I have just visited a chain of jewellers and gift engravers. They want a desktop CNC engraving machine for jewellery on each shop counter, run from a PC by sales staff. They take 400 a year.

**Work**
- Flat pieces: a field of 140 x 100 mm. The holder must open to 45 mm, with work up to 20 mm proud of it.
- Rings from 16 mm bore, marked outside and inside; bangles to 80 mm outside; pens 10 to 14 mm across.
- Staff switch between pendants and rings all day, so nothing may be unbolted or lifted off for that.
- Name plates are also cut from thin gold: 30 N of side force on the tool.

**Performance**
- Steps of 0.01 mm or finer, 30 mm/s travel, cutter speed adjustable up to 12,000 rpm.
- Tool pressure set by hand from 5 to 12 N, on work up to 1 mm out of flat. Cutting depth to 0.8 mm, in steps of 0.05 mm or finer.
- The work clamp must stand 2 N m from an eager hand.
- Their cutters have 4 mm shanks, their inside-ring diamonds 3.175 mm.

**Place**
- 450 x 450 mm and 420 mm high when shut. When open, it has 600 mm from front to wall and a shelf 500 mm above the bench.
- At most 36 kg; two people carry it.
- A clear guard that stays where it is let go, and an emergency stop.
- 24 V, 2.5 A adapter with a 5.5 x 2.1 plug; rated draw 47 W. USB type B.
- Gold chips must stay clear of the electronics and be recoverable.

**Money**
Factory cost of €1,900. We are a sheet metal and machining shop: there is no money for moulds or press tools, and two fitters build everything.

# The design

## What rings, plates and pens ask of the axes

A bangle's top lies 40 mm above the ring axis and a 10 mm pen's top 5 mm, so the tool needs 35 mm of height. Z gets 44 mm, including room to lift clear. X must cover the flat field, the ring and a tool length gauge on the left: 226 mm. Y needs 100 mm for the field and more to park the table clear of the ring axis: 140 mm.

There are two load cases:
- **Engraving:** the tool presses and drags. I take a drag of 0.4 times the pressure.
- **Cutting plates:** 30 N sideways at the jaws.

## A chuck that never comes off

The head carries X and Z, and the table carries Y. The ring chuck sits on the right side plate with its axis along X, under the tool line. Fully forward, the vise's rear end lies 8 mm ahead of that axis, so a 14 mm pen passes with 1 mm to spare. Rings sit to the right of the jaws.

| Question | Chosen | Passed over | Why it loses |
|---|---|---|---|
| Ring axis | fixed on the side plate | unit clamped on the table | has to be swapped at each change of job |
| Guides | round rails, ball bushings | profile guides | six guides with long milled seats do not suit €1,900 |
| Lower X rail | 16 mm | 12 mm | tip gives 0.44 mm front to back instead of 0.18 mm |
| X drive | belt with 3:1 stage | motor straight on the belt | 0.26 N m / 7.64 mm = 34 N at standstill, hardly any margin over 30 N |
| Side plates | 10 mm aluminium | 10 mm steel | 676 cm³ each, so 7 kg more: 39.5 kg |
| Hood pivot | low on the sides | at the top cover | front edge swings up past 600 mm |

The rail figures treat each rail as simply supported over 370 mm. With the cutter at the jaws, 30 N puts 48 N on the lower rail and 18 N on the upper, which are 72 mm apart. Along X the table is softer: its two 12 mm rails, 60 mm apart and 260 mm between supports, take 30 x 115 / 60 = 58 N up and down, which rolls the jaws sideways by about 0.4 mm.

## Pressure that follows the work

The whole Z slide floats. It rests on a nut carrier and lifts up to 4 mm when the tool meets the work, so one float serves the cutter and the inside-ring diamond. Sprung holders would need a guide for each tool.

The slide weighs about 20 N. A lift spring carries 17 N of that, and a second spring under a knob adds the rest. With the knob 4 mm above the slide, at full float, the tool sees 20 − 17 + 7.5 + 6.8 = 17 N. Screwed right down, the knob locks the float for milling. The Z bushings have no seals, whose drag would spoil the float.

A threaded nose rides on the work and sets the depth: 0.5 mm pitch over 20 marks gives 0.025 mm a mark, up to 1 mm.

## Motors against loads

| Axis | Needs | Motor and drive give at holding torque |
|---|---|---|
| X | 30 N | 0.26 N m x 3 / 7.64 mm = 102 N |
| Y | 30 N | 0.26 x 2π x 0.5 / 8 mm = 102 N |
| Z | 20 N slide | 0.26 / 2 x 2π x 0.25 / 2 mm = 102 N |
| Ring | 17 N x 0.4 x 40 mm = 0.27 N m | 0.55 N m, direct |

I rate X and Y at 50 N and the ring axis at 0.4 N m. Driving directly, the 0.26 N m motor of the other axes would stall on the bangle; behind the ring belt called for below, its 1.8° steps would be too coarse there: 251 mm / (3 x 6,400) = 0.013 mm. The Y nut is preloaded to 60 N, so 30 N does not open its backlash. The 2 mm Z lead holds the slide when the stop cuts the motors. The Z motor's pulley has 32 teeth to the screw's 16: with 16 on both, Z would reach only 18 of the 30 mm/s, and the 102 N that remain are ample for the slide.

The spindle is hollow, so cutters load from the top. Its motor stands beside it and turns 4,800 rpm; a round belt on pitch diameters of 47 and 14 mm raises that 3.4 times, enough for a 15,000 rpm rating.

## Inside a 16 mm ring

A bar beside the spindle carries an arm with the diamond 24 mm out. It drops 78 mm for rings and 94 mm for bangles, held by a hand knob. Arm and diamond together are 9 mm high, so they enter a 16 mm bore.

## Vise

One screw with left- and right-hand M8 threads moves both jaws, so work stays centred. At a friction of 0.15, 2 N m gives 2,000 / (2 x 3.6 x 0.23) = 1,200 N. At the top of the jaws, 24 mm above the screw, that bends each of the two 8 mm rods to about 290 MPa, so they are hardened shafting.

Larger plates lie on the open jaws, between pins. A row of pin holes 18 mm behind the faces takes only 54 + 2 x 18 − 3 = 87 mm of the field's 100, so a second row lies 25 mm behind them, between the marks of the scale: 54 + 2 x 25 − 3 = 101 mm.

## Making 400 a year without tools

| Pieces | Material | Process |
|---|---|---|
| Side plates | aluminium 6061-T6 | laser cut; rail seats and dowel holes milled in one set-up |
| Cross members | mild steel S235, 10 mm | laser cut; ends, underside and seats milled |
| Base, board tray | mild steel S235, 5 mm | laser cut |
| Deck with console, panels, covers | steel DC01, 1.5 mm; head cover 1 mm | laser cut; all but the flat back cover folded |
| Hood | steel DC01, 1.2 mm; 2 mm polycarbonate window | laser cut, folded, sides welded |
| Carriage, slide, saddle, tool block, rotary housing | aluminium 6061-T6 | milled from the solid, related bores in one set-up |
| Vise body, sliders, jaws | aluminium 6061-T6 | milled from plate |
| Quill, nose, rotary spindle, vise screw | stainless steel 303 | turned |
| Spindle shaft, countershaft | steel C45 | bar, ground for the bearings |
| Chuck fingers | 42CrMo4 | turned from tempered bar |
| Vise nuts | brass C360 | turned and tapped |

A moulded hood is out, as there is no money for a mould. Folding asks for straight bends, so the hood's skin is three flat faces with a flat pane on foam tape. Motors, chuck, lead screws, rails, bushings, bearings, belts and switches are bought.

## Chips and wires

Chips fall through the two slots that pass the table's legs, and leave by matching slots in the base. A folded guard walls off the main board. A sheet under the machine is to catch the gold.

The head's leads run in one 16-way ribbon. Between its clamps, 195 mm of it rolls at a radius of about 23 mm; the end of the stroke needs 113 + 72 = 185 mm. Two folded channels hide the leads and hinge nuts in the rear corners.

## Building and service

The Y axis goes onto the base as a unit with its dowelled cross members, then the deck and rear panel. The head is built on the bench, slid onto its rails and closed in between the side plates. Covers, hood, table and vise follow. The main board goes in last, from below: three screws release its tray. Changing the endless X belt means taking off the belt clamp, the drive cheek and the idler's bolt.

## Check against the brief

The hood switch, key circuit, arch cover, ring belt, bangle fingers, pen clamp and the cross members' plates and plugs called for below, and the jaws' pins and the sheet for the gold named above, are not yet in the model that follows, and hold up its release.

| Target | Verdict |
|---|---|
| Field 140 x 100 mm | met for reach; the jaws' pins hold plates up to 101 mm deep |
| Holder 45 mm, work 20 mm proud | met: 54 mm; 26 mm under the carriage |
| 16 mm rings, inside and out | met: fingers enter 14.5 mm |
| 80 mm bangles | met for reach, missed for hold: the fingers spread to 2 x (22 + 4) = 52 mm, far short of such a bangle's bore; wider ones that clear each other have to be worked out |
| Pens 10 to 14 mm | met for reach; needs a loose clamp in the left holder |
| No unbolting between pendants and rings | met |
| Steps 0.01 mm | met in X and Y: 16 mm / 3,200 and 8 mm / 1,600 microsteps = 0.005 mm; met in Z: 4 mm / 1,600 = 0.0025 mm; on the ring axis met up to 40 mm across, missed on an 80 mm bangle: 0.02 mm. A 3:1 belt stage like that of X must go between ring motor and chuck, for 0.007 mm; its room is to be worked out |
| 30 mm/s, 12,000 rpm | X, Y and Z are rated 36 mm/s and the spindle 15,000 rpm, to be tested |
| 5 to 12 N, 1 mm out of flat | calculated 4 to 14 N; 2.6 mm of float left at 12 N; to be tested |
| Depth 0.8 mm in 0.05 mm steps | met: 1 mm, 0.025 mm |
| 30 N side force | met by the drives; the rails give about 0.2 mm front to back and 0.4 mm sideways, so the cut is to be tested |
| 2 N m on the clamp | to be tested: the sum above covers the rods, not the handwheel's single M3 set screw |
| 4 mm and 3.175 mm shanks | met |
| Size shut | met: 400 x 397 x 374 mm |
| Size open | met: 529 mm deep, 438 mm high, or about 465 mm with the arch covered 25 mm out, over the crank handle |
| 36 kg | met as drawn: 32.5 kg; the parts still to come may add 3.5 kg |
| Clear guard | missed: the hood has no switch and its arch is open, see below |
| Guard stays put | friction 4.0 N m against 2.6 N m, as the pivot nuts load their disc springs to 800 N; 600 N would give 3.0 N m, too close for a hood that can fall on a hand. The hood will weigh 2.9 N m once about 100 g of polycarbonate covers the arch, 270 mm ahead of the pivots; to be tested |
| Emergency stop, plug, USB | plug and USB met; the stop cuts the motors, but its release gives them power again until the key circuit below is in |
| 47 W | missed at full load: 2.35 A x 24 V = 56 W, though within the adapter's 2.5 A. Either the spindle's limiter comes down from 1.4 to 1.0 A, which leaves about 0.011 N m, enough for 30 N on cutters up to 0.7 mm, or the buyer names a lighter load for the rating; then to be tested |
| Chips | let out, and the main board walled off at its side; the right-hand windows and the tooling holes of both cross members still let chips past to the boards, and need plates and plugs; recovery to be tested |
| €1,900 | not costed: bought parts, shop hours and fitters' time must be added up before release; round rails, bought chuck and screws, and no hard tools serve it |

These weak spots stay open:
- Plates cut at full force need a light finishing pass; the buyer has yet to say whether that will do.
- The spindle's 0.016 N m carries 30 N only on cutters up to about 1 mm. I must ask which widths the shops use; wider ones need a lower belt ratio, as far as 12,000 rpm allows, or a stronger motor and adapter.
- At the left edge of the field, the height probe clears the gauge's lid by 1 mm, to be checked on the first machine.

The gravest is the guard: the hood has no switch, so the machine also runs with it up, and with it down a hand still reaches the cutter through the arch in its front. That can cost a finger and can't stay: a safety switch in series with the emergency stop must cut the motors when the hood is raised, and once it is shut, or the stop released, only a key may start them again, with homing first; a clear cover with room for the parked handwheel must close the arch, and the cutter's run-down is to be tested. Still to be worked out are the switch's seat and its striker on the hood, the circuit that waits for the key, and the cover's underside: the crank handle stands 22 mm out of the arch, and a closed floor would catch it as the hood rises.

design.py (build123d, millimetres) builds the pieces and their assembly, and ends with product, the parts list, where each made piece names the folder of its shop programs. Its other words: bodies: what moves as one, the first standing still; joins: how the copies of a body hold; joints: a tree, each at 0 in the pose drawn; stops: copies that meet at the end of a range; couples: gears, screws, belts and cables; springs: their two ends; cables: drawn only; order: each copy with the way it comes from, and how far; show: about six seconds of the product at work; carries: the load of its use; yearly: how many are made in a year; spec: the ratings, loads, sizes and flows of such a product; drives: what moves each axis; tools: tool points with their payload. Part 1 of 5:

FILE: design.py
"""Four-axis desktop jewellery engraver: head on X and Z, vise table on Y, ring chuck on A, hood raised."""
import math
from functools import cache

from build123d import *


# Frame pieces count from the middle of the front edge at bench level. Head pieces count from the spindle's axis,
# table pieces from the middle of the vise, both with heights above the bench. Hood pieces count from their pivot,
# rotary and pen holder pieces from where the A axis meets their side plate, round pieces from their own axis.

UP, DOWN, LEFT, RIGHT, FRONT, BACK = (0, 0, 1), (0, 0, -1), (-1, 0, 0), (1, 0, 0), (0, -1, 0), (0, 1, 0)
LEAD_IN = 0.4
SEAT_PLAY = 0.02  # ground shafting in its bored seat
BEARING_GRIP, RUBBER_GRIP = 0.01, 0.3
BUSHING_PLAY, STACK_PLAY, KEEPER_T = 0.01, 0.4, 1  # ball bushings slide into H7 bores, and keeper plates shut them in
DOWEL, FRAME_DOWEL, DOWEL_GRIP, DOWEL_PLAY = (3, 10, 6), (4, 12, 7), 0.02, 0.03  # diameter, length, and how far it is pressed in
SHEET, BEND_R = 1.5, 1.5

# ---- Frame
HALF, SIDE_T, SIDE_BEVEL, DEPTH = 185, 10, 1, 391
OUTER = HALF + SIDE_T
FOOT_H, FOOT_D, FOOT_TIP_D, FOOT_WEB = 19, 35, 31, 8
FEET = [(x, y) for x in (-148, 148) for y in (22, 369)]
BASE_T, BASE_HALF, FRONT_Y = 5, 194, 2
BASE_Z = FOOT_H + BASE_T
RUNNER_X, RUNNER_W, RUNNER_T, RUNNER_L, RUNNER_Y, RUNNER_HOLES = 120, 16, 4, 384, 196, (30, 105, 150, 294, 340)
NOSE_Z, LEDGE_Y, LEDGE_Z, STEP_Y, STEP_Z, GANTRY_Y, TOP_Z = 68, 60, 110, 163, 199, 280, 334.5
SIDE_OUTLINE = [(0, BASE_Z), (DEPTH, BASE_Z), (DEPTH, TOP_Z), (GANTRY_Y + 22, TOP_Z), (GANTRY_Y, TOP_Z - 8, 4), (GANTRY_Y, STEP_Z, 8),
                (STEP_Y, STEP_Z, 8), (STEP_Y, LEDGE_Z, 8), (LEDGE_Y, LEDGE_Z, 10), (0, NOSE_Z, 8)]
DECK_Z, SKIRT_Z, CONSOLE_ANGLE, PANEL_HALF, FLANGE = 102, 56, 38, 184.5, 17
CONSOLE_TOP_Y = FRONT_Y + (DECK_Z - SKIRT_Z) / math.tan(math.radians(CONSOLE_ANGLE))
MEMBER_T, FRONT_MEMBER_Y, REAR_MEMBER_Y = 10, 75, 345
MEMBER_TOP = DECK_Z - SHEET
MEMBER_WINDOWS, WINDOW_Z, WINDOW_H = [(-130, 76), (105, 116)], 64, 44  # middle and width
MEMBER_DOWEL_X, MEMBER_DOWEL_Z = 150, 63  # into the base and into the side plates
DOWEL_SLOT_W, DOWEL_SLOT_L = FRAME_DOWEL[0] + DOWEL_PLAY, 5  # in the base, for the right-hand dowel of each member
TOOLING_HOLES, TOOLING_D = [(-72, 62), (30, 62)], 8  # hold a member down while it is milled
SEAM_Y = 333
SLOT_W, SLOT_Y = 11, (80, 304)
CHUTE_Y = (86, 304)  # slots in the base, under those in the deck, let the chips out
CHIP_GUARD_X, CHIP_GUARD_FLANGE, CHIP_GUARD_Z = -83.5, 12.5, (33, 93)
GROMMETS, GROMMET_HOLE = [(-172, 298), (172, 298)], 10  # inside the corner covers
HARNESS_NOTCH = (23, 20, 374)  # depth, length, y
PORT_Z, USB_X, SUPPLY_X, OUTLET_X, USB_PITCH = 62, -98, -126, -146, 28
VENTS, VENT_PITCH, VENT_W, VENT_L = 9, 10, 4, 36
WALL_Y, WALL_TOP, WALL_NOTCH, WALL_EYE = 374, 333, (132, 220), (-144, 321)
RIBBON_SLOT = (-102, 260, 10, 28)  # x, z, width, height
RIBBON_WAYS, RIBBON_PITCH, RIBBON_T = 16, 1.27, 1.2
RIBBON_LANE, EDGE_STRIP = -172.7, (8, 0.5)  # the ribbon's x in the duct; height and thickness of the strip beside it
RIBBON_CLAMP_X, RIBBON_Z, RIBBON_STAND, RIBBON_CLAMP_PITCH = 14, 255, 3.5, 16  # the two clamps face each other at mid-stroke
LEAD_Y, CLIPS_X = 364, (-70, 25, 100)  # the A motor's lead crosses the base behind the rear member
GUARD_X, GUARD_Z, GUARD_PITCH, GUARD_GAP = -140, 258.5, (48, 15), 10
LIP_Y, LIP_Z, BROW_Z, BROW_Y = 279.5, 316.5, 329, 299  # the Z belt passes 1 mm under the lip
DUCT_DEPTH, DUCT_Y, DUCT_Z, HINGE_COVER_END = 25, 285, (104, 198), 330
LAMP_Y, LAMP_SIZE = 310, (300, 10, 4)

# ---- Console: x across, y up the slope from the lower fold
OVERLAY_T, OVERLAY_Y = 0.3, (2.5, 72.5)
STOP_AT, STOP_HOLE = (-151, 34), 22.3  # 22 mm control station
SPEED_AT, POT_HOLE = (-102, 34.5), 7.2
ROCKER_AT, ROCKER_HOLE = (-62.5, 35.5), (13, 27)
LCD_AT, LCD_WINDOW, LCD_PITCH = (-5.5, 35.5), (62, 36), (72, 48)
KEY_D, KEY_HOLE, FILM_HOLE, KEY_ROWS = 9.5, 10.2, 9.8, (24, 38, 52)
KEYS = ([(48, y) for y in KEY_ROWS] + [(x, y) for x in (75.5, 102.5, 119.5) for y in KEY_ROWS[::2]] + [(x, KEY_ROWS[1]) for x in (65, 86)]
        + [(136, KEY_ROWS[2]), (136, 34), (152.5, KEY_ROWS[0]), (169.5, KEY_ROWS[0])])
HALT_KEY = (169.5, KEY_ROWS[2])
BOARD_T, PANEL_GAP = 1.6, 8
KEY_BOARD_AT, KEY_BOARD = (108, 38), (140, 54)
KEY_POSTS = [(61, 16), (61, 60), (111, 38), (156, 42)]
LCD_POSTS = [(LCD_AT[0] + i * LCD_PITCH[0] / 2, LCD_AT[1] + j * LCD_PITCH[1] / 2) for i in (-1, 1) for j in (-1, 1)]
KEY_SOCKETS = {"main": (-20, 0), "lcd": (-56, 8), "speed": (-56, -8)}  # on the back of the board

# ---- Main board and head board
MAIN_AT, MAIN_BOARD, SPACER_H = (-134, 222), (88, 200), 8
TRAY, TRAY_GAP = (93, 205), 0.5
BUZZER_AT, SOUND_HOLE = (-30, -64), 14
MAIN_POSTS = [(x, y) for x in (-39, 39) for y in (-95, 0, 95)]
MAIN_SOCKETS = {"supply": (-6, -88), "stop": (-20, -88), "keys": (18, -88), "x motor": (-30, 46), "a motor": (10, 46), "y motor": (30, 46), "y home": (34, -12),
                "tool length": (-33, -12), "lamp": (-25, 64), "x home": (-21, 76), "head": (-8, 89), "outlet": (14, 89), "usb": (28, 78)}
HEAD_BOARD_AT, HEAD_BOARD = (-23, 277), (40, 42)
HEAD_POSTS = [(0, -16.5), (0, 16.5)]
HEAD_SOCKETS = {"ribbon": (-13, 4), "z motor": (0, 7), "z home": (0, 0), "float": (0, -7), "spindle": (12, 7), "probe": (12, 0), "laser": (12, -7)}

# ---- Hood, as closed
HOOD_T, HOOD_OPEN, PIVOT_Y, PIVOT_Z, PIVOT_D, PIVOT_EAR = 1.2, 100, 318, 172, 8, 20
NYLON_D, NYLON_T, SHIM_T = 30, 1.6, 0.5
DISC_SPRING, DISC_FREE, DISC_FITTED, DISCS = (8.2, 16, 0.9), 1.25, 1.047, 4  # DIN 2093 A16, 800 N as fitted
HOOD_HALF = OUTER + NYLON_T
HOOD_FRONT, HOOD_FOOT, HOOD_FOLD = -260, -59, -7
HOOD_SLOPE, HOOD_SLOPE_L, HOOD_ROOF, HOOD_ROOF_L = 62.5, 214, 10, 110
HOOD_BROW = (HOOD_FRONT + HOOD_SLOPE_L * math.cos(math.radians(HOOD_SLOPE)), HOOD_FOLD + HOOD_SLOPE_L * math.sin(math.radians(HOOD_SLOPE)))
HOOD_END = (HOOD_BROW[0] + HOOD_ROOF_L * math.cos(math.radians(HOOD_ROOF)), HOOD_BROW[1] + HOOD_ROOF_L * math.sin(math.radians(HOOD_ROOF)))
ARCH_FOOT, ARCH_FOLD, ARCH_TOP, ARCH_RISE = 166, 149, 137, 38
GRIP_W, GRIP_H = 148, 10
WINDOW_AT, WINDOW, PANE_LAP, PANE_T = 118, (330, 97), 8, 2
TAPE_W, TAPE_T = 6, 1  # foam tape under the pane's lap, which lets it grow against the steel
TAB_W, TAB_L, BUMPER_H = 14, 21, 3
HOOD_STOP_REACH, HOOD_STOP_D = 60, 8.5

# ---- Bought drive parts
NEMA17, NEMA17_L, NEMA17_PITCH, NEMA17_PILOT, SHAFT_D, SHAFT_FLAT = 42, 34, 31, 22, 5, 2
NEMA23, NEMA23_L, NEMA23_PITCH, NEMA23_PILOT, NEMA23_SHAFT, NEMA23_FLANGE = 56.4, 41, 47.14, 38.1, 6.35, 5
B695, B688, B6804 = (5, 13, 4), (8, 16, 5), (20, 32, 7)
FLANGE_695, FLANGE_6804 = (15, 1), (35, 1.5)
SEAT_695 = (B695[1] - BEARING_GRIP, B695[2])
LM8, LM12, LM16 = (8, 15, 24), (12, 21, 30), (16, 28, 37)
BELT_PITCH, BELT_W, BELT_T, BELT_TOOTH, PULLEY_TEETH, WHEEL_TEETH = 3, 6, 1.3, 1.2, 16, 48  # 3GT, good for 120 N; belts are drawn without their teeth
MOTOR_SHIFT, IDLER_SHIFT = 0.55, 1.5  # each way, to tension the belts
PULLEY_D, WHEEL_D = 14.5, 45.1
Z_WHEEL_TEETH, Z_WHEEL_D = 32, 29.8  # on the Z motor, to double the screw's speed
PULLEY_BOSSES, WHEEL_BOSSES, PULLEY_W = (0.5, 2.5), (2, 3), 8
NUT_FLANGE, NUT_FLANGE_T, NUT_BODY, NUT_L, NUT_PITCH, LEAD_SCREW_D = 22, 3.5, 10.2, 15, 16, 8  # Tr8 flange nut
Y_NUT_FLANGE, Y_NUT_BODY, Y_NUT_PITCH, Y_NUT_SPRING, Y_NUT_DOGS, Y_NUT_L = 26, 14, 20, (-26, -8), (-20, -16), 30  # Tr8 anti-backlash nut
OLDHAM_D, OLDHAM_HUB, OLDHAM_DISC, OLDHAM_TONGUE = 15, 6, 4, (4, 1.6)
SENSOR_PITCH, SENSOR_BASE, SENSOR_H = 19, 3, 11
FLAG_L, FLAG_W, FLAG_T, FLAG_HOLES = 32, 10, 1, (4, 13)

# ---- X axis
X_RANGE = (-113, 113)
RAIL_Y, UPPER_RAIL_Z, LOWER_RAIL_Z, RAIL_SEAT = 302, 288, 216, 4
RAIL_THREAD, Z_ROD_THREAD = (5, 13), (4, 9)  # size and depth
BUFFER_D, BUFFER_L, RAIL_RING_L = 33, 31, 4
DRIVE_X, IDLER_X, BELT_Y, BELT_Z, X_MOTOR_DROP = 157, -165.5, 332.5, 229, 37.3
CHEEK_Y, CHEEK_T, CHEEK_X, CHEEK_Z = 322, 6, 148, (212, 251)
MOTOR_PLATE_Y, MOTOR_PLATE_X, MOTOR_PLATE_Z = 350, 133, (170, 244)
CHEEK_DOWEL, CHEEK_DOWEL_INSET, DOWEL_EAR = (3, 30, 5), 4.5, 10  # two pins beside the wheel set the cheek to the motor plate
CHEEK_SCREW_Z = (CHEEK_Z[0] + 11, CHEEK_Z[1] - 11)  # between the pins
CLAMP_T, CLAMP_PITCH, CAP_PITCH = 5, 14, 23
WHEEL_Y = 343
FORK_GAP, FORK_T, FORK_Z, FORK_TIP, FORK_BACK = 9, 3, (217, 244), -157, 9
FORK_Y = BELT_Y - FORK_GAP / 2 - FORK_T

# ---- Head
SPINDLE_X, TOOL_Y = -24, 204
CARRIAGE_X, CARRIAGE_Y, CARRIAGE_Z = (-43, 64), (80, 116), (199, 302)
CARRIAGE_FOOT_Y, CARRIAGE_FOOT_Z = 50, 205
X_KEEPER_W, X_KEEPER_HOLES = 32, [(85.5, 203), (110.5, 238), (85.5, 272.5)]
CARRIAGE_POCKET, CABLE_EYE = ((-8, 56), (238, 272), 20), (-34, 251, 12)
Z_RANGE, Z_LEAD, FLOAT, Z_BUFFER_T = (-42, 2), 2, 4, 2
Z_RODS, Z_SCREW_X, Z_Y, Z_MOTOR_Y, ROD_SEAT = (-12, 52), 20, 62, 141.1, 2.5
TOP_PLATE_T = 5
TOP_PLATE_Z = CARRIAGE_Z[1] + TOP_PLATE_T
TOP_DOWELS = [(-24, 84), (40, 112)]
X_FLAG_AT, Z_FLAG_Z = (-29, 134), 262
CLAMP_X, CLAMP_END, CLAMP_Z = (5, 35), 140, 228
BELT_BED = BELT_Z + PULLEY_D / 2
CLAMP_TOP = BELT_BED + BELT_T - RUBBER_GRIP
SLIDE_X, SLIDE_Y, SLIDE_Z = (-29, 63), (18, 73), (250, 299)
Z_KEEPER_W, Z_KEEPER_HOLES = 20, (-26, -17)  # from the rod, clear of the carriage's foot
NUT_ROOM, NUT_SEAT_Z, NUT_CARRIER = ((2, 38), 22), 275, ((6, 34), (24, 73), 12)
STUD_AT, STUD_D, SPRING_Z, SPRING_D, SPRING_WIRE, SPRING_FREE, SPRING_COILS = (13, 30), 6, 281, 10, 0.9, 29, 8
LIFT_AT, LIFT_Z, LIFT_D, LIFT_FREE, LIFT_COILS = (16, 46), (272, 297), 11, 52, 10  # counterbalance spring
KNOB_Z, KNOB_TOP, KNOB_THREAD, KNOB_LIFT, STUD_TOP, STUD_SLOT = SLIDE_Z[1] + FLOAT, 331, 19, 6, 316, 1.5
FLOAT_SENSOR_AT, FLOAT_SENSOR_L, SENSING_GAP = (27, 36), 30, 0.4
BLOCK_X, BLOCK_Y, BLOCK_Z = (-40.5, 62), (-20, 18), (236, 310)
BLOCK_DOWELS = [(-24, 280), (56, 268)]
COVER_T, COVER_X, COVER_BACK, COVER_Z, COVER_BEVEL, NOTCH_W = 1, (-41.5, 101.5), 38, (233, 311), 12, 16.5
QUILL_D, QUILL_Z, QUILL_COLLAR, NOSE_THREAD, NOSE_PITCH = 22, (225, 306), (26, 233), 20, 0.5
O_RING, O_GROOVE, O_SQUEEZE = (18, 1.5), (229, 231), 0.3  # brakes the nose
CUT_DEPTH, MOST_DEPTH, NOSE_TICKS = 0.2, 1, 20
LOWER_BEARING_Z, PRELOAD_T, SPINDLE_Z, SHANK_D = 229, 0.5, (227, 313), 4  # 4 mm tool shank
TIP_Z, CUTTER_TOP = 203.5, 324.5  # over the stroke the tip clears a 93 mm bangle in the chuck, and comes 1 mm into an 8 mm pen
NOSE_TIP_Z, NOSE_TOP = TIP_Z + CUT_DEPTH, QUILL_COLLAR[1] - MOST_DEPTH + CUT_DEPTH
CORD_Z, CORD_D, GROOVE_R, SMALL_ROOT, LARGE_ROOT, PULLEY_TOP = 317, 3, 2, 11, 44, 320
DC_AT, DC_D, DC_L, DC_SHAFT, DC_PITCH, DC_BOSS, DC_PLATE_T = (82, 6), 36, 57, 4, 25, 13, 3
RING_TOOL_X, RING_TOOL_D, RING_TOOL_Z, RING_FLAT = 26.5, 8, (235, 349), 2.5
RING_DROP, BANGLE_DROP = 78, 94  # the ring tool's two working places below the stowed one
ARM_Z, ARM_D, ARM_L, ARM_HEEL, ARM_REACH, DIAMOND_D, DIAMOND_L = 240, 5, 33, 3, 24, 3.175, 9  # 1/8 inch tip shank
SPINDLE_LOCK_Z, RING_LOCK_Z, SPINDLE_LOCK_STUD, RING_LOCK_STUD = 245, 249, 11, 20
PROBE_X, PROBE_D, PROBE_STROKE, LASER_AT, LASER_D = -26, 12, 14, (39, -10), 8
LEAD_CLIP_AT, LEAD_CLIP_REACH, LEAD_CLIP_Z, LEAD_CLIP_BORE = (-35.5, -15.5), 5.5, 3.5, 2  # holds the probe's lead above the cover's edge

# ---- Y axis and table
TABLE_Y, Y_RANGE, Y_LEAD = 136, (0, 140), 8
Y_RAIL_X, Y_RAIL_Z, Y_RAIL_SEAT, Y_BLOCK_Y, Y_BLOCK_T = 30, 58, 5, 304, 10
Y_BLOCK_HALF, Y_BLOCK_Z, Y_BLOCK_CREST = 42, (46, 70), 8  # the crest carries the bumper
SADDLE_Y, SADDLE_Z, SADDLE_LEDGE, NUT_RECESS = (-52, 24), (42, 80), 62, 7
LEG_X, LEG_T = 51, 8
Y_KEEPER, Y_KEEPER_HOLE_Z = (86, (45, 78)), 74
Y_FLAG_AT, Y_SENSOR_WINDOW = (-15, -30.5), (12, 12.8)
Y_SHIM_T, Y_LOCK_THREAD = 1, 9
TABLE_HALF, TABLE_ENDS, CARRIER_Z, SPACER_TOP = 57, (-56, 59), (106, 123), 140
CHANNEL_HALF, CHANNEL_DEPTH, TONGUE_PLAY, TABLE_PIN = 29, 10, 0.05, (0, 30)
LEVERS, LEVER_TURNS = [(0, 118), (-23, 135)], (0, -10)
LEVER_PLATE, LEVER_PLATE_PITCH = (28, 12, 6), 18
VISE_HALF, VISE_FLOOR, VISE_Z, VISE_END, VISE_ROD_X, VISE_ROD_D = 60, 140.5, 149, (76, 10, 157), 30, 8
SLIDER, SLIDER_Z, JAW, JAW_GAP, JAW_TRAVEL = (90, 22), (141, 159), (140, 30, 14), 1, 26
JAW_STEPS, JAW_PIN_D = [(5, 0.5), (2.5, 2)], 3.1
JAW_PINS = {18: (-60, -35, -10, 10, 35, 60), 25: (-55, -35, -15, 15, 35, 55)}  # by distance behind the face; the outer row lies between the scale's marks
TICK_PITCH, TICK_L, TICK_DEPTH = 10, 3, 0.3
VISE_THREAD, VISE_PITCH, VISE_JOURNAL, VISE_NUT, WAVE_GAP = 8, 1.25, 6, (12, 16), 0.6
HANDWHEEL_D, HANDWHEEL_T, HANDWHEEL_HUB, CRANK_R, HANDLE = 40, 10, 7, 13, (9, 22)

# ---- A axis and pen holder
AXIS_Z = 158.5
HOUSING, HOUSING_BEVEL, MOTOR_ROOM, MOTOR_FACE = (66, 72, 66), 3, 57.4, -42
A_BEARINGS, A_FLANGE, A_NOSE = (-66, -49), (33, 10), (14, 12)  # chuck nose M14 x 1
A_SHOULDER, A_SHAFT_L, A_DOWELS = 23.5, 21, [(-32.3, -11.5), (32.3, 11.5)]
CHUCK_D, CHUCK_RING, CHUCK_L, CHUCK_JAW, FINGER_R, CHUCK_RANGE = 62, (64, 6.5), 20, (22, 8, 8), 10, (-4.5, 12)
FINGER_STEPS = [(8, 9), (5.5, 15), (3.5, 28)]  # for rings; the bangle adapters and other fingers take the same M4 threads
PEN_BLOCK, PEN_BORE, PEN_KNOB_X = (31, (-32, 14), (-18, 19.5)), 16, 17  # takes the shank of the loose pen clamp
GAUGE_L, GAUGE_AT = 58, 52  # kept short, so that the probe clears the lid at the left edge of the flat work
GAUGE_LEAD, A_LEAD, A_EYE_Z = (GROMMETS[0][0] + HALF, 23, 5), (-5, NEMA23 / 2 + 3, 0), -23  # both leave backward
A_CORNER_D, A_SCREW_Z = 14, 17.5  # room for a slim chuck round each motor screw, and the housing's own screws clear of it
A_NOTCH = (10, 12)  # takes the grommet of the A motor's lead
GAUGE_OUTLINE = [(-33, 20, 4), (15, 20), (15, -10.5, 4), (36, -10.5, 4), (36, 34.5, 4), (-33, 34.5, 4)]

HEAD = Pos(SPINDLE_X, TOOL_Y, 0)
TABLE = Pos(SPINDLE_X, TABLE_Y, 0)
ROTARY = Pos(HALF, TOOL_Y, AXIS_Z)
PEN = Pos(-HALF, TOOL_Y, AXIS_Z)
HOOD = Pos(0, PIVOT_Y, PIVOT_Z) * Rot(-HOOD_OPEN, 0, 0)
HOOD_FACE = Pos(0, HOOD_FRONT, HOOD_FOLD) * Rot(HOOD_SLOPE, 0, 0)
CONSOLE = Pos(0, FRONT_Y, SKIRT_Z) * Rot(CONSOLE_ANGLE, 0, 0)
MAIN = Pos(*MAIN_AT, BASE_Z + SPACER_H)
KEYPAD = CONSOLE * Pos(*KEY_BOARD_AT, -PANEL_GAP - BOARD_T)
JUNCTION = Pos(HEAD_BOARD_AT[0], CARRIAGE_Y[1] + SPACER_H, HEAD_BOARD_AT[1]) * Rot(-90, 0, 0) * Rot(0, 0, -90)
JAWS = [Rot(0, 0, turn) * Pos(0, -JAW_GAP, 0) for turn in (0, 180)]

PITCH = {2.5: 0.45, 3: 0.5, 4: 0.7, 5: 0.8, 6: 1, 8: 1.25}
CLEARANCE = {3: 3.4, 4: 4.5, 5: 5.5, 6: 6.6}
CAP, BUTTON, SUNK, GRUB = "ISO4762", "ISO7380", "ISO10642", "ISO4026"
SCREW_HEADS = {CAP: {3: (5.5, 3), 4: (7, 4), 5: (8.5, 5)}, BUTTON: {3: (5.7, 1.65), 4: (7.6, 2.2), 5: (9.5, 2.75)},
               SUNK: {3: (6.72, 1.86), 4: (8.96, 2.48), 5: (11.2, 3.1)}}
CLINCH = {3: (4.2, 6.3, 1.5), 4: (5.4, 7.9, 2)}  # shank, body, height


# ---- Drawing aids

def seat(point, way, across=None):
    """A place whose z points along way."""
    return Location(Plane(point, x_dir=across or (BACK if abs(way[0]) == 1 else RIGHT), z_dir=way))


def square(pitch, x=0, y=0):
    return [(x + i * pitch / 2, y + j * pitch / 2) for i in (-1, 1) for j in (-1, 1)]


def outline(corners, mode=Mode.ADD):
    """A polygon in the open sketch; a third number rounds that corner."""
    with BuildSketch() as shape:
        Polygon(*[c[:2] for c in corners], align=None)
        for x, y, radius in (c for c in corners if len(c) > 2):
            fillet(shape.vertices().sort_by_distance((x, y, 0))[0], radius)
    add(shape.sketch, mode=mode)


def bent(line, thickness=SHEET, radius=BEND_R):
    """The corners of a folded section: one face follows line, and the metal lies to its left."""
    points = [Vector(*p) for p in line]
    ways = [(b - a).normalized() for a, b in zip(points, points[1:])]
    near, far = [], []
    for point, before, after in zip(points, ways[:1] + ways, ways + ways[-1:]):
        inward = Vector(-before.Y - after.Y, before.X + after.X) / (1 + before.dot(after))
        turn = before.cross(after).Z
        radii = ((), ()) if abs(turn) < 1e-6 else ((radius + thickness,), (radius,))[::1 if turn > 0 else -1]
        near.append((point.X, point.Y, *radii[0]))
        far.append((point.X + inward.X * thickness, point.Y + inward.Y * thickness, *radii[1]))
    return near + far[::-1]


def block(x, y, z, mode=Mode.ADD):
    """A box between limits."""
    with Locations((sum(x) / 2, sum(y) / 2, sum(z) / 2)):
        Box(abs(x[1] - x[0]), abs(y[1] - y[0]), abs(z[1] - z[0]), mode=mode)


def turned(profile, places=(Location(),), mode=Mode.ADD):
    """Revolves corners (diameter, height) about z, at each place."""
    with BuildPart() as solid:
        with BuildSketch(Plane.XZ):
            outline([(c[0] / 2, *c[1:]) for c in profile])
        revolve(axis=Axis.Z)
    with Locations(*places):
        add(solid.part, mode=mode)


def sleeve(bore, outside, low, high, bevel=0):
    """The profile of a plain ring or rod, with its outer edges bevelled."""
    rim = [(outside - 2 * bevel, low), (outside, low + bevel), (outside, high - bevel), (outside - 2 * bevel, high)]
    return [(bore, low), *(rim if bevel else rim[1:3]), (bore, high)]


def hole(places, *steps, lead=0, point=False):
    """A stepped hole from each place downward; each step is (diameter, depth reached)."""
    first, (last, floor) = steps[0][0], steps[-1]
    profile, top = [(0, 0)] + ([(first + 2 * lead, 0)] if lead else []), lead
    for d, depth in steps:
        profile += [(d, -top), (d, -depth)]
        top = depth
    turned(profile + [(0, -floor - point * last / 2 / math.tan(math.radians(59)))], places, Mode.SUBTRACT)


def tapped(places, d, depth, through=False, pitch=None):
    """A thread at its major diameter; a blind one has its core drilled three pitches further."""
    pitch = pitch or PITCH[d]
    hole(places, (d, depth), *([] if through else [(d - pitch, depth + 3 * pitch)]), point=not through)


def dowel_holes(places, size, pressed):
    """Blind and reamed: tight where the dowel is pressed in down to the step, a push fit where it enters."""
    d, length, depth = size
    reamed, reach = (d - DOWEL_GRIP, depth) if pressed else (d + DOWEL_PLAY, length - depth + 1)
    hole(places, (reamed, reach), (d - 0.2, reach + 1.5), point=True)


class Screws:
    """A set of like screws. Each seat lies where a head bears; grip is the thickness that it passes before its thread.
    patch: bought with a locking patch on the thread, where the grip is too short to keep a preload."""

    def __init__(self, standard, d, length, grip, seats, frame=Location(), finish="zinc steel", patch=False):
        self.standard, self.d, self.length, self.grip, self.seats, self.frame, self.finish = standard, d, length, grip, seats, frame, finish
        self.article = f"{standard} M{d}x{length}" + " with thread lock patch to DIN 267-28" * patch

    def clear(self, sunk=0, shift=0, frame=Location()):
        places, (head, _) = [frame * s for s in self.seats], SCREW_HEADS[self.standard][self.d]
        bore = max(CLEARANCE[self.d], self.d + 2 * shift)
        if sunk:
            hole([p * Pos(0, 0, sunk) for p in places], (head + 1, sunk), (bore, sunk + self.grip))
        else:
            hole(places, (bore, self.grip), lead=(head - bore) / 2 if self.standard == SUNK else 0)

    def tap(self, through=0, frame=Location()):
        depth = through or math.ceil(self.length - self.grip + 1.5 * PITCH[self.d])
        tapped([frame * s * Pos(0, 0, -self.grip) for s in self.seats], self.d, depth, bool(through))

    def copies(self):
        return [self.frame * s * make_screw(self.standard, self.d, self.length) for s in self.seats]


def facing(way, points):
    return [seat(p, way) for p in points]


def both_sides(x, points):
    """Seats that face outward, left then right, at points (y, z)."""
    return facing(LEFT, [(-x, *p) for p in points]) + facing(RIGHT, [(x, *p) for p in points])


def tangent(point, radius, side):
    """Where a line from point touches a circle about the origin."""
    angle = math.atan2(point[1], point[0]) + side * math.acos(radius / math.hypot(*point))
    return radius * math.cos(angle), radius * math.sin(angle)


# ---- Places that several pieces share

BLACK = "blackened steel"
MEMBERS_Y = (FRONT_MEMBER_Y, REAR_MEMBER_Y)
RAIL_AT = RAIL_Y - TOOL_Y
BELT_AT = BELT_Y - TOOL_Y
X_MOTOR_Z = BELT_Z - X_MOTOR_DROP
Y_RAILS = [SPINDLE_X + side * Y_RAIL_X for side in (-1, 1)]
Y_RAIL_ENDS = (FRONT_MEMBER_Y + MEMBER_T / 2 - Y_RAIL_SEAT, REAR_MEMBER_Y - MEMBER_T / 2 + Y_RAIL_SEAT)
BAY_Y = (FRONT_MEMBER_Y + MEMBER_T / 2, REAR_MEMBER_Y - MEMBER_T / 2)
Y_SCREW_START = BAY_Y[0] + FLANGE_695[1]
Y_MOTOR_FACE = REAR_MEMBER_Y + MEMBER_T / 2
Z_ROD_ENDS = (CARRIAGE_Z[0], CARRIAGE_Z[1] + ROD_SEAT)
X_RAIL_L, Y_RAIL_L, Z_ROD_L = 2 * (HALF + RAIL_SEAT), Y_RAIL_ENDS[1] - Y_RAIL_ENDS[0], Z_ROD_ENDS[1] - Z_ROD_ENDS[0]
NUT_CARRIER_Z = NUT_SEAT_Z - NUT_CARRIER[2]
DC_PLATE_TOP = BLOCK_Z[1] + DC_PLATE_T
LEG_FACE = LEG_X + LEG_T / 2
JAW_TOP = SLIDER_Z[1] + JAW[2]
HANDWHEEL = seat((0, -VISE_HALF - WAVE_GAP, VISE_Z), FRONT)
HANDWHEEL_L = HANDWHEEL_HUB + HANDWHEEL_T
HOOD_HEEL = tangent(HOOD_END, PIVOT_EAR, -1)
_edge = (Vector(*HOOD_END) - Vector(*HOOD_HEEL)).normalized()
_rest = Vector(*HOOD_HEEL) * (1 + HOOD_STOP_D / 2 / PIVOT_EAR) + _edge * HOOD_STOP_REACH
HOOD_STOP = tuple((HOOD * Pos(0, _rest.X, _rest.Y)).position)[1:]

X_SENSOR = seat((SPINDLE_X + X_FLAG_AT[0] + X_RANGE[0] - 3, WALL_Y, TOP_PLATE_Z + FLAG_T / 2), FRONT, UP)
Y_SENSOR = seat((SPINDLE_X + Y_FLAG_AT[0], FRONT_MEMBER_Y - MEMBER_T / 2 - SENSOR_BASE, SADDLE_Z[1] + FLAG_T / 2), BACK, UP)
Z_SENSOR = seat((SLIDE_X[0] - FLAG_T / 2, CARRIAGE_Y[0], Z_FLAG_Z + Z_RANGE[1] + 3), FRONT)
X_FLAG = seat((*X_FLAG_AT, TOP_PLATE_Z), UP, BACK)
Y_FLAG = seat((*Y_FLAG_AT, SADDLE_Z[1]), UP, FRONT)
Z_FLAG = seat((SLIDE_X[0], CARRIAGE_Y[0] - SENSOR_BASE - 1 - FLAG_L, Z_FLAG_Z), LEFT)
X_MOTOR = seat((DRIVE_X, MOTOR_PLATE_Y + CHEEK_T, X_MOTOR_Z), FRONT, UP)
Y_MOTOR = seat((SPINDLE_X, Y_MOTOR_FACE, Y_RAIL_Z), FRONT, LEFT)
Z_MOTOR = seat((Z_SCREW_X, Z_MOTOR_Y, CARRIAGE_Z[1]), UP, LEFT)
A_MOTOR = seat((MOTOR_FACE, 0, 0), LEFT, DOWN)
X_PULLEYS = [seat((DRIVE_X, BELT_Y + PULLEY_W / 2 + PULLEY_BOSSES[0], BELT_Z), FRONT, LEFT),
             seat((DRIVE_X, WHEEL_Y - PULLEY_W / 2 - PULLEY_BOSSES[0], X_MOTOR_Z), BACK, LEFT)]
X_WHEEL = seat((DRIVE_X, WHEEL_Y - PULLEY_W / 2 - WHEEL_BOSSES[0], BELT_Z), BACK, LEFT)
Z_PULLEYS = [seat((Z_SCREW_X, y, TOP_PLATE_Z + 1), UP, RIGHT) for y in (Z_Y, Z_MOTOR_Y)]  # lifts the belt clear of the motor's screw heads
Y_COUPLING = seat((SPINDLE_X, Y_BLOCK_Y + Y_BLOCK_T + 1, Y_RAIL_Z), BACK, UP)
Y_NUT = seat((0, SADDLE_Y[1] - NUT_RECESS, Y_RAIL_Z), BACK)
Z_NUT = seat((Z_SCREW_X, Z_Y, NUT_CARRIER_Z), DOWN)
A_SPINDLE = seat((A_BEARINGS[0], 0, 0), LEFT, UP)
A_HUBS = [A_MOTOR * Pos(0, 0, A_SHAFT_L - OLDHAM_HUB), A_MOTOR * Pos(0, 0, A_SHAFT_L + OLDHAM_DISC + OLDHAM_HUB) * Rot(180, 0, 90)]
CHUCK = A_SPINDLE * Pos(0, 0, A_FLANGE[1])
CHUCK_JAWS = [CHUCK * Rot(0, 0, turn) * Pos(FINGER_R, 0, CHUCK_L + 2) for turn in (0, 120, 240)]
LEVER_PLATES = [seat((-TABLE_HALF, *at), LEFT) for at in LEVERS]
LEVER_SEATS = [Pos(-CHANNEL_HALF + TONGUE_PLAY, *at) * Rot(turn, 0, 0) * seat((0, 0, 0), LEFT, FRONT) for at, turn in zip(LEVERS, LEVER_TURNS)]
VISE_ENDS = [Pos(0, side * (VISE_HALF - VISE_END[1] / 2), 0) * Rot(0, 0, 90 + 90 * side) for side in (-1, 1)]
DUCT_POSTS = [(309, 116), (309, 144), (360, 130)]
DUCT_EYES = facing(FRONT, [(x, DUCT_Y, AXIS_Z + z) for (x, _), z in zip(GROMMETS, (GAUGE_LEAD[2], A_EYE_Z))])
END_DOWELS = both_sides(HALF, [(y, MEMBER_DOWEL_Z) for y in MEMBERS_Y])
FOOT_DOWELS = facing(DOWN, [(x, y, BASE_Z) for y in MEMBERS_Y for x in (-MEMBER_DOWEL_X, MEMBER_DOWEL_X)])
DOWEL_SLOTS = [(MEMBER_DOWEL_X, y) for y in MEMBERS_Y]
CHEEK_DOWELS = facing(FRONT, [(HALF - CHEEK_DOWEL_INSET, MOTOR_PLATE_Y, z) for z in (CHEEK_Z[0] + CHEEK_DOWEL_INSET, CHEEK_Z[1] - CHEEK_DOWEL_INSET)])
ROTARY_DOWELS = facing(RIGHT, [(0, *p) for p in A_DOWELS])
WALL_CLAMP = seat((SPINDLE_X + RIBBON_CLAMP_X, WALL_Y, RIBBON_Z), FRONT)
HEAD_CLAMP = seat((RIBBON_CLAMP_X, CARRIAGE_Y[1], RIBBON_Z), BACK)
RIBBON_BED = RIBBON_STAND - RIBBON_T / 2
GUARD_POSTS = [(GUARD_X + i * GUARD_PITCH[0] / 2, GUARD_Z + j * GUARD_PITCH[1] / 2) for i in (-1, 1) for j in (-1, 1)]
USB = seat((USB_X, DEPTH - SHEET, PORT_Z), BACK)


def on_sensor(place):
    return [place * Pos(side * SENSOR_PITCH / 2, 0, SENSOR_BASE) for side in (-1, 1)]


def on_flag(place):
    return [place * Pos(x, 0, FLAG_T) for x in FLAG_HOLES]


def on_motor(place, plate):
    return [place * Pos(x, y, plate) for x, y in square(NEMA17_PITCH)]


def on_nut(place, pitch=NUT_PITCH):
    return [place * Pos(side * pitch / 2, 0, NUT_FLANGE_T) for side in (-1, 1)]


def on_clamp(place):
    return [place * Pos(side * RIBBON_CLAMP_PITCH / 2, 0, RIBBON_BED) for side in (-1, 1)]


def grub(place, height, onto, length):
    """The seat of a set screw that comes along the place's x and bears at radius onto."""
    return place * seat((onto + length, 0, height), RIGHT)


# Set screws, the screws of the head and the drives, the pressure stud, the float sensor and the bearing nut go in with medium thread locker.
SCREWS = {
    "Foot screw": Screws(CAP, 5, 14, FOOT_WEB, facing(DOWN, [(*p, FOOT_H - FOOT_WEB) for p in FEET])),
    "Runner screw": Screws(SUNK, 4, 8, RUNNER_T, facing(DOWN, [(x, y, FOOT_H - RUNNER_T) for x in (-RUNNER_X, RUNNER_X) for y in RUNNER_HOLES])),
    "Member foot screw": Screws(BUTTON, 5, 12, BASE_T, facing(DOWN, [(x, y, FOOT_H) for y in MEMBERS_Y for x in (-105, 105)])),
    "Side foot screw": Screws(BUTTON, 4, 12, BASE_T, facing(DOWN, [(x, y, FOOT_H) for x in (-HALF - 4.5, HALF + 4.5) for y in (45, 210, 375)])),
    "Member end screw": Screws(SUNK, 5, 20, SIDE_T, both_sides(OUTER, [(y, z) for y in MEMBERS_Y for z in (38, 88)])),
    "Y rail screw": Screws(CAP, 5, 16, MEMBER_T - Y_RAIL_SEAT, facing(FRONT, [(x, FRONT_MEMBER_Y - MEMBER_T / 2, Y_RAIL_Z) for x in Y_RAILS])
                           + facing(BACK, [(x, Y_MOTOR_FACE, Y_RAIL_Z) for x in Y_RAILS]), finish=BLACK),
    "Y block screw": Screws(GRUB, 4, 6, 0, facing(UP, [(x, Y_BLOCK_Y + Y_BLOCK_T / 2, Y_BLOCK_Z[1]) for x in Y_RAILS]), finish=BLACK),
    "Y motor screw": Screws(CAP, 3, 14, MEMBER_T, on_motor(Y_MOTOR, MEMBER_T), finish=BLACK),
    "Y coupling screw": Screws(GRUB, 3, 5, 0, [grub(Y_COUPLING, z, SHAFT_FLAT, 5) for z in (5, 19)], finish=BLACK),
    "Y sensor screw": Screws(BUTTON, 3, 8, SENSOR_BASE, [s * Pos(0, 0, -SENSOR_BASE) * Rot(180, 0, 0) for s in on_sensor(Y_SENSOR)]),
    "Chip guard screw": Screws(BUTTON, 3, 8, SHEET, [seat((CHIP_GUARD_X - 8, y + side * SHEET, z), (0, side, 0)) for y, side in zip(BAY_Y, (1, -1)) for z in CHIP_GUARD_Z], patch=True),
    "Main board screw": Screws(BUTTON, 3, 6, BOARD_T, [Pos(*p, BOARD_T) for p in MAIN_POSTS], MAIN),
    "Deck screw": Screws(BUTTON, 4, 8, SHEET, facing(UP, [(x, FRONT_MEMBER_Y, DECK_Z) for x in (-145, 0, 145)]), finish=BLACK, patch=True),
    "Rear deck screw": Screws(BUTTON, 4, 10, 2 * SHEET, facing(UP, [(x, REAR_MEMBER_Y, DECK_Z + SHEET) for x in (-111, -37, 37, 111)]), patch=True),
    "Skirt screw": Screws(BUTTON, 3, 10, BASE_T, facing(DOWN, [(x, y, FOOT_H) for y in (FRONT_Y + 11, DEPTH - 11) for x in (-80, 80)])),
    "USB screw": Screws(BUTTON, 3, 6, SHEET, [USB * Pos(side * USB_PITCH / 2, 0, SHEET) for side in (-1, 1)]),
    "Key board screw": Screws(BUTTON, 3, 6, BOARD_T, facing(DOWN, [(*p, -PANEL_GAP - BOARD_T) for p in KEY_POSTS]), CONSOLE),
    "Display screw": Screws(BUTTON, 3, 6, BOARD_T, facing(DOWN, [(*p, -PANEL_GAP - BOARD_T) for p in LCD_POSTS]), CONSOLE),
    "X rail screw": Screws(SUNK, 5, 16, SIDE_T - RAIL_SEAT, both_sides(OUTER, [(RAIL_Y, UPPER_RAIL_Z), (RAIL_Y, LOWER_RAIL_Z)])),
    "Fork screw": Screws(SUNK, 4, 16, SIDE_T, facing(LEFT, [(-OUTER, BELT_Y, z) for z in (FORK_Z[0] + 6, FORK_Z[1] - 6)])),
    "Idler screw": Screws(BUTTON, 5, 25, 2 * FORK_T + FORK_GAP, [seat((IDLER_X, FORK_Y, BELT_Z), FRONT)]),
    "Cheek screw": Screws(SUNK, 3, 16, SIDE_T, facing(RIGHT, [(OUTER, CHEEK_Y + CHEEK_T / 2, z) for z in CHEEK_SCREW_Z])),
    "Motor plate screw": Screws(SUNK, 3, 16, SIDE_T, facing(RIGHT, [(OUTER, MOTOR_PLATE_Y + CHEEK_T / 2, z) for z in (X_MOTOR_Z - 6, *CHEEK_SCREW_Z)])),
    "Bearing cap screw": Screws(BUTTON, 3, 6, SHEET, facing(FRONT, [(DRIVE_X, CHEEK_Y - SHEET, BELT_Z + side * CAP_PITCH / 2) for side in (-1, 1)])),
    "X motor screw": Screws(BUTTON, 3, 10, CHEEK_T, on_motor(X_MOTOR, CHEEK_T), finish=BLACK),
    "X pulley screw": Screws(GRUB, 3, 4, 0, [grub(p, PULLEY_BOSSES[0] + PULLEY_W / 2, SHAFT_FLAT, 4) for p in X_PULLEYS]
                             + [grub(X_WHEEL, WHEEL_BOSSES[0] + PULLEY_W / 2, SHAFT_FLAT, 4)], finish=BLACK),
    "Wall screw": Screws(SUNK, 4, 16, SIDE_T, both_sides(OUTER, [(DEPTH - 6.5, z) for z in (236, 298)])),
    "X sensor screw": Screws(BUTTON, 3, 8, SENSOR_BASE, on_sensor(X_SENSOR), finish=BLACK),
    "Guard screw": Screws(BUTTON, 3, 6, SHEET, facing(BACK, [(x, WALL_Y + GUARD_GAP + SHEET, z) for x, z in GUARD_POSTS])),
    "Wall clamp screw": Screws(SUNK, 3, 8, RIBBON_BED, on_clamp(WALL_CLAMP)),
    "Duct screw": Screws(SUNK, 3, 16, SIDE_T, facing(LEFT, [(-OUTER, *p) for p in DUCT_POSTS]) + facing(RIGHT, [(OUTER, *p) for p in DUCT_POSTS[:2]])),
    "Top cover screw": Screws(BUTTON, 3, 8, SHEET, facing(UP, [(side * (HALF + SIDE_T / 2), y, TOP_Z + SHEET) for side in (-1, 1) for y in (310, 378)]), patch=True),
    "Back cover screw": Screws(BUTTON, 3, 8, SHEET, facing(BACK, [(side * (HALF + SIDE_T / 2), DEPTH + SHEET, z) for side in (-1, 1) for z in (212, 314)]), patch=True),
    "Hood stop": Screws(CAP, 5, 8, 0, both_sides(OUTER, [HOOD_STOP])),
    "X keeper screw": Screws(BUTTON, 3, 6, KEEPER_T, [seat((x + side * KEEPER_T, *p), (side, 0, 0)) for x, side in zip(CARRIAGE_X, (-1, 1)) for p in X_KEEPER_HOLES], HEAD, BLACK),
    "Z keeper screw": Screws(BUTTON, 3, 6, KEEPER_T, facing(DOWN, [(x, Z_Y + y, SLIDE_Z[0] - KEEPER_T) for x in Z_RODS for y in Z_KEEPER_HOLES]), HEAD, BLACK),
    "Head clamp screw": Screws(SUNK, 3, 8, RIBBON_BED, on_clamp(HEAD_CLAMP), HEAD),
    "Lead clip screw": Screws(CAP, 3, 6, 1, [Pos(*LEAD_CLIP_AT, BLOCK_Z[1] + 1)], HEAD),
    "Top plate screw": Screws(CAP, 4, 12, TOP_PLATE_T, facing(UP, [(x, y, TOP_PLATE_Z) for x in (-10, 54) for y in (CARRIAGE_Y[0] + 4, CARRIAGE_Y[1] - 4)]), HEAD, BLACK),
    "Z rod screw": Screws(BUTTON, 4, 10, TOP_PLATE_T - ROD_SEAT, facing(UP, [(x, Z_Y, TOP_PLATE_Z) for x in Z_RODS]), HEAD, BLACK, patch=True),
    "Z motor screw": Screws(BUTTON, 3, 8, TOP_PLATE_T, on_motor(Z_MOTOR, TOP_PLATE_T), HEAD, BLACK),
    "Z pulley screw": Screws(GRUB, 3, 4, 0, [grub(p, PULLEY_BOSSES[0] + PULLEY_W / 2, SHAFT_FLAT, 4) for p in Z_PULLEYS], HEAD, BLACK),
    "Z sensor screw": Screws(BUTTON, 3, 8, SENSOR_BASE, on_sensor(Z_SENSOR), HEAD, BLACK),
    "X flag screw": Screws(BUTTON, 3, 6, FLAG_T, on_flag(X_FLAG), HEAD, BLACK),
    "Z flag screw": Screws(BUTTON, 3, 6, FLAG_T, on_flag(Z_FLAG), HEAD, BLACK),
    "Belt anchor screw": Screws(CAP, 3, 30, CLAMP_END - CARRIAGE_Y[1], facing(BACK, [(x, CLAMP_END, CLAMP_Z + 4) for x in (CLAMP_X[0] + 5, CLAMP_X[1] - 5)]), HEAD, BLACK),
    "Belt clamp screw": Screws(CAP, 3, 14, CLAMP_TOP - CLAMP_Z, facing(DOWN, [(sum(CLAMP_X) / 2, BELT_AT + side * CLAMP_PITCH / 2, CLAMP_Z) for side in (-1, 1)]), HEAD, BLACK),
    "Head board screw": Screws(BUTTON, 3, 6, BOARD_T, [JUNCTION * Pos(*p, BOARD_T) for p in HEAD_POSTS], HEAD),
    "Z nut screw": Screws(CAP, 3, 10, NUT_FLANGE_T, on_nut(Z_NUT), HEAD, BLACK),
    "Tool block screw": Screws(CAP, 4, 40, 32, facing(FRONT, [(x, BLOCK_Y[1] - 32, z) for x in (-16.5, 48) for z in (256, 292)]), HEAD, BLACK),
    "Probe screw": Screws(GRUB, 3, 5, 0, [seat((PROBE_X - PROBE_D / 2 - 5, 0, 296), LEFT)], HEAD, BLACK),
    "Laser screw": Screws(GRUB, 3, 5, 0, [seat((LASER_AT[0], LASER_AT[1] - LASER_D / 2 - 5, 244), FRONT)], HEAD, BLACK),
    "Motor mount screw": Screws(BUTTON, 3, 8, DC_PLATE_T, facing(UP, [(51, y, DC_PLATE_TOP) for y in (-6, 12)]), HEAD, BLACK),
    "Spindle motor screw": Screws(SUNK, 3, 6, DC_PLATE_T, facing(UP, [(DC_AT[0], DC_AT[1] + side * DC_PITCH / 2, DC_PLATE_TOP) for side in (-1, 1)]), HEAD, BLACK),
    "Motor pulley screw": Screws(GRUB, 3, 5, 0, [grub(Pos(*DC_AT), PULLEY_TOP + 3.5, DC_SHAFT / 2 - 0.5, 5)], HEAD, BLACK),
    "Spindle pulley screw": Screws(GRUB, 3, 3, 0, [grub(Location(), QUILL_Z[1] + 4.5, B688[0] / 2 - 0.4, 3)], HEAD, BLACK),
    "Cutter screw": Screws(GRUB, 3, 3, 0, [grub(Location(), PULLEY_TOP + 2.5, SHANK_D / 2, 3)], HEAD, BLACK),
    "Diamond screw": Screws(GRUB, 3, 4, 0, [grub(Pos(RING_TOOL_X + ARM_REACH, 0), ARM_Z, DIAMOND_D / 2, 4)], HEAD, BLACK),
    "Head cover screw": Screws(BUTTON, 3, 6, COVER_T, facing(FRONT, [(54.5, BLOCK_Y[0] - COVER_T, z) for z in (242, 305.5)]) + [seat((COVER_X[0], 11, 272), LEFT)], HEAD, BLACK, patch=True),
    "Y nut screw": Screws(CAP, 3, 10, NUT_FLANGE_T, on_nut(Y_NUT, Y_NUT_PITCH), TABLE, BLACK),
    "Y keeper screw": Screws(BUTTON, 3, 6, KEEPER_T, [seat((x, y + side * KEEPER_T, Y_KEEPER_HOLE_Z), (0, side, 0)) for y, side in zip(SADDLE_Y, (-1, 1)) for x in (-Y_RAIL_X, Y_RAIL_X)], TABLE, BLACK),
    "Leg screw": Screws(BUTTON, 5, 16, LEG_T, both_sides(LEG_FACE, [(y, 74) for y in (SADDLE_Y[0] + 16, SADDLE_Y[1] - 16)]), TABLE, BLACK),
    "Y flag screw": Screws(BUTTON, 3, 6, FLAG_T, on_flag(Y_FLAG), TABLE, BLACK),
    "Carrier screw": Screws(CAP, 4, 20, 12, facing(UP, [(x, y, CARRIER_Z[0] + 12) for x in (-LEG_X, LEG_X) for y in (SADDLE_Y[0] + 6, SADDLE_Y[1] - 6)]), TABLE, BLACK),
    "Lever plate screw": Screws(BUTTON, 4, 16, LEVER_PLATE[2], [p * Pos(side * LEVER_PLATE_PITCH / 2, 0, LEVER_PLATE[2]) for p in LEVER_PLATES for side in (-1, 1)], TABLE),
    "Vise end screw": Screws(CAP, 4, 20, 12.5, [p * Pos(x, 0, VISE_FLOOR + 12.5) for p in VISE_ENDS for x in (-18, 18)], TABLE),
    "Vise rod screw": Screws(GRUB, 3, 4, 0, [p * s for p in VISE_ENDS for s in both_sides(VISE_END[0] / 2, [(0, VISE_Z)])], TABLE, BLACK),
    "Jaw screw": Screws(CAP, 4, 16, 9.5, [p * Pos(x, -SLIDER[1] / 2, SLIDER_Z[1] + 9.5) for p in JAWS for x in (-20, 20)], TABLE),
    "Handwheel screw": Screws(GRUB, 3, 4, 0, [grub(HANDWHEEL, HANDWHEEL_HUB / 2, VISE_JOURNAL / 2 - 0.5, 4)], TABLE, BLACK),
    "Handle screw": Screws(CAP, 4, 25, 18, [HANDWHEEL * Pos(CRANK_R, 0, HANDWHEEL_L + 18)], TABLE),
    "Rotary screw": Screws(SUNK, 4, 20, SIDE_T, facing(RIGHT, [(SIDE_T, y, z) for y in (-32.3, 32.3) for z in (-A_SCREW_Z, A_SCREW_Z)]), ROTARY),
    "A motor screw": Screws(CAP, 4, 12, NEMA23_FLANGE, facing(RIGHT, [(MOTOR_FACE + NEMA23_FLANGE, *p) for p in square(NEMA23_PITCH)]), ROTARY, BLACK),
    "A spindle screw": Screws(GRUB, 3, 4, 0, [grub(A_HUBS[0], OLDHAM_HUB / 2, NEMA23_SHAFT / 2 - 0.5, 4)], ROTARY, BLACK),
    "Pen holder screw": Screws(SUNK, 4, 16, SIDE_T, facing(LEFT, [(-SIDE_T, -20, z) for z in (-11, 12)]), PEN),
    "Gauge screw": Screws(SUNK, 4, 16, SIDE_T, facing(LEFT, [(-SIDE_T, -19, 27), (-SIDE_T, 26, 22)]), PEN),
    "Gauge lid screw": Screws(BUTTON, 3, 8, SHEET, facing(RIGHT, [(GAUGE_L + SHEET, y, z) for y, z in ((-26, 27.5), (31, 28), (25.5, -5))]), PEN, BLACK),
}


def clear(*names, **how):
    for name in names:
        SCREWS[name].clear(**how)


def tap(*names, **how):
    for name in names:
        SCREWS[name].tap(**how)


# ---- Frame

def make_base_plate():
    with BuildPart() as plate:
        with BuildSketch(Plane.XY.offset(FOOT_H)):
            with Locations((0, (FRONT_Y + DEPTH) / 2)):
                RectangleRounded(2 * BASE_HALF, DEPTH - FRONT_Y, 2)
            with Locations(MAIN_AT):
                RectangleRounded(*[size + 2 * TRAY_GAP for size in TRAY], 2 + TRAY_GAP, mode=Mode.SUBTRACT)  # for the board tray
            with Locations([(SPINDLE_X + side * LEG_X, sum(CHUTE_Y) / 2) for side in (-1, 1)]):
                SlotOverall(CHUTE_Y[1] - CHUTE_Y[0], SLOT_W, rotation=90, mode=Mode.SUBTRACT)
            with Locations(DOWEL_SLOTS):
                SlotOverall(DOWEL_SLOT_L, DOWEL_SLOT_W, mode=Mode.SUBTRACT)
        extrude(amount=BASE_T)
        hole([Pos(-MEMBER_DOWEL_X, y, BASE_Z) for y in MEMBERS_Y], (FRAME_DOWEL[0] + DOWEL_PLAY, BASE_T))
        clear("Member foot screw", "Side foot screw", "Skirt screw")
        tap("Foot screw", "Runner screw", through=BASE_T)
    return plate.part

def make_board_tray():
    """Lies flush in the base on the left runner, and comes out below with the main board"""
    with BuildPart() as tray:
        with BuildSketch(Plane.XY.offset(FOOT_H)):
            with Locations(MAIN_AT):
                RectangleRounded(*TRAY, 2)
            with Locations((MAIN_AT[0] - 16, MAIN_AT[1] + 20)), GridLocations(0, 12, 1, 8):
                SlotOverall(30, 6, mode=Mode.SUBTRACT)  # air for the drivers
            with Locations(Vector(MAIN_AT) + Vector(BUZZER_AT)):
                Circle(SOUND_HOLE / 2, mode=Mode.SUBTRACT)  # the buzzer sounds through here
        extrude(amount=BASE_T)
        tap("Runner screw", through=BASE_T)
        tapped([MAIN * Pos(*p, -SPACER_H) for p in MAIN_POSTS], 3, BASE_T, True)
    return tray.part


def make_runner():
    with BuildPart() as runner:
        block((-RUNNER_W / 2, RUNNER_W / 2), (-RUNNER_L / 2, RUNNER_L / 2), (FOOT_H - RUNNER_T, FOOT_H))
        clear("Runner screw", frame=Pos(-RUNNER_X, -RUNNER_Y))
    return runner.part


def side_plate(side):
    with BuildPart() as plate:
        with BuildSketch(Plane.YZ.offset(side * (HALF + SIDE_T / 2))):
            outline(SIDE_OUTLINE)
        extrude(amount=SIDE_T / 2, both=True)
        chamfer(plate.edges().filter_by(Plane.YZ), SIDE_BEVEL)
        inward = (-side, 0, 0)
        for z, bushing in ((UPPER_RAIL_Z, LM12), (LOWER_RAIL_Z, LM16)):
            hole([seat((side * HALF, RAIL_Y, z), inward)], (bushing[0] + SEAT_PLAY, RAIL_SEAT), lead=LEAD_IN)
        hole([seat((side * HALF, PIVOT_Y, PIVOT_Z), inward)], (PIVOT_D + 0.1, SIDE_T))
        dowel_holes([p * Rot(180, 0, 0) for p in END_DOWELS], FRAME_DOWEL, pressed=False)
        clear("Member end screw", "X rail screw", "Wall screw", "Duct screw")
        if side < 0:
            clear("Fork screw")
            clear("Pen holder screw", "Gauge screw", frame=PEN)
        else:
            clear("Cheek screw", "Motor plate screw")
            clear("Rotary screw", frame=ROTARY)
            dowel_holes([ROTARY * p * Rot(180, 0, 0) for p in ROTARY_DOWELS], DOWEL, pressed=False)
        tap("Side foot screw", "Top cover screw", "Back cover screw")
        tap("Hood stop", through=SIDE_T)
    return plate.part


def make_left_side():
    return side_plate(-1)


def make_right_side():
    return side_plate(1)
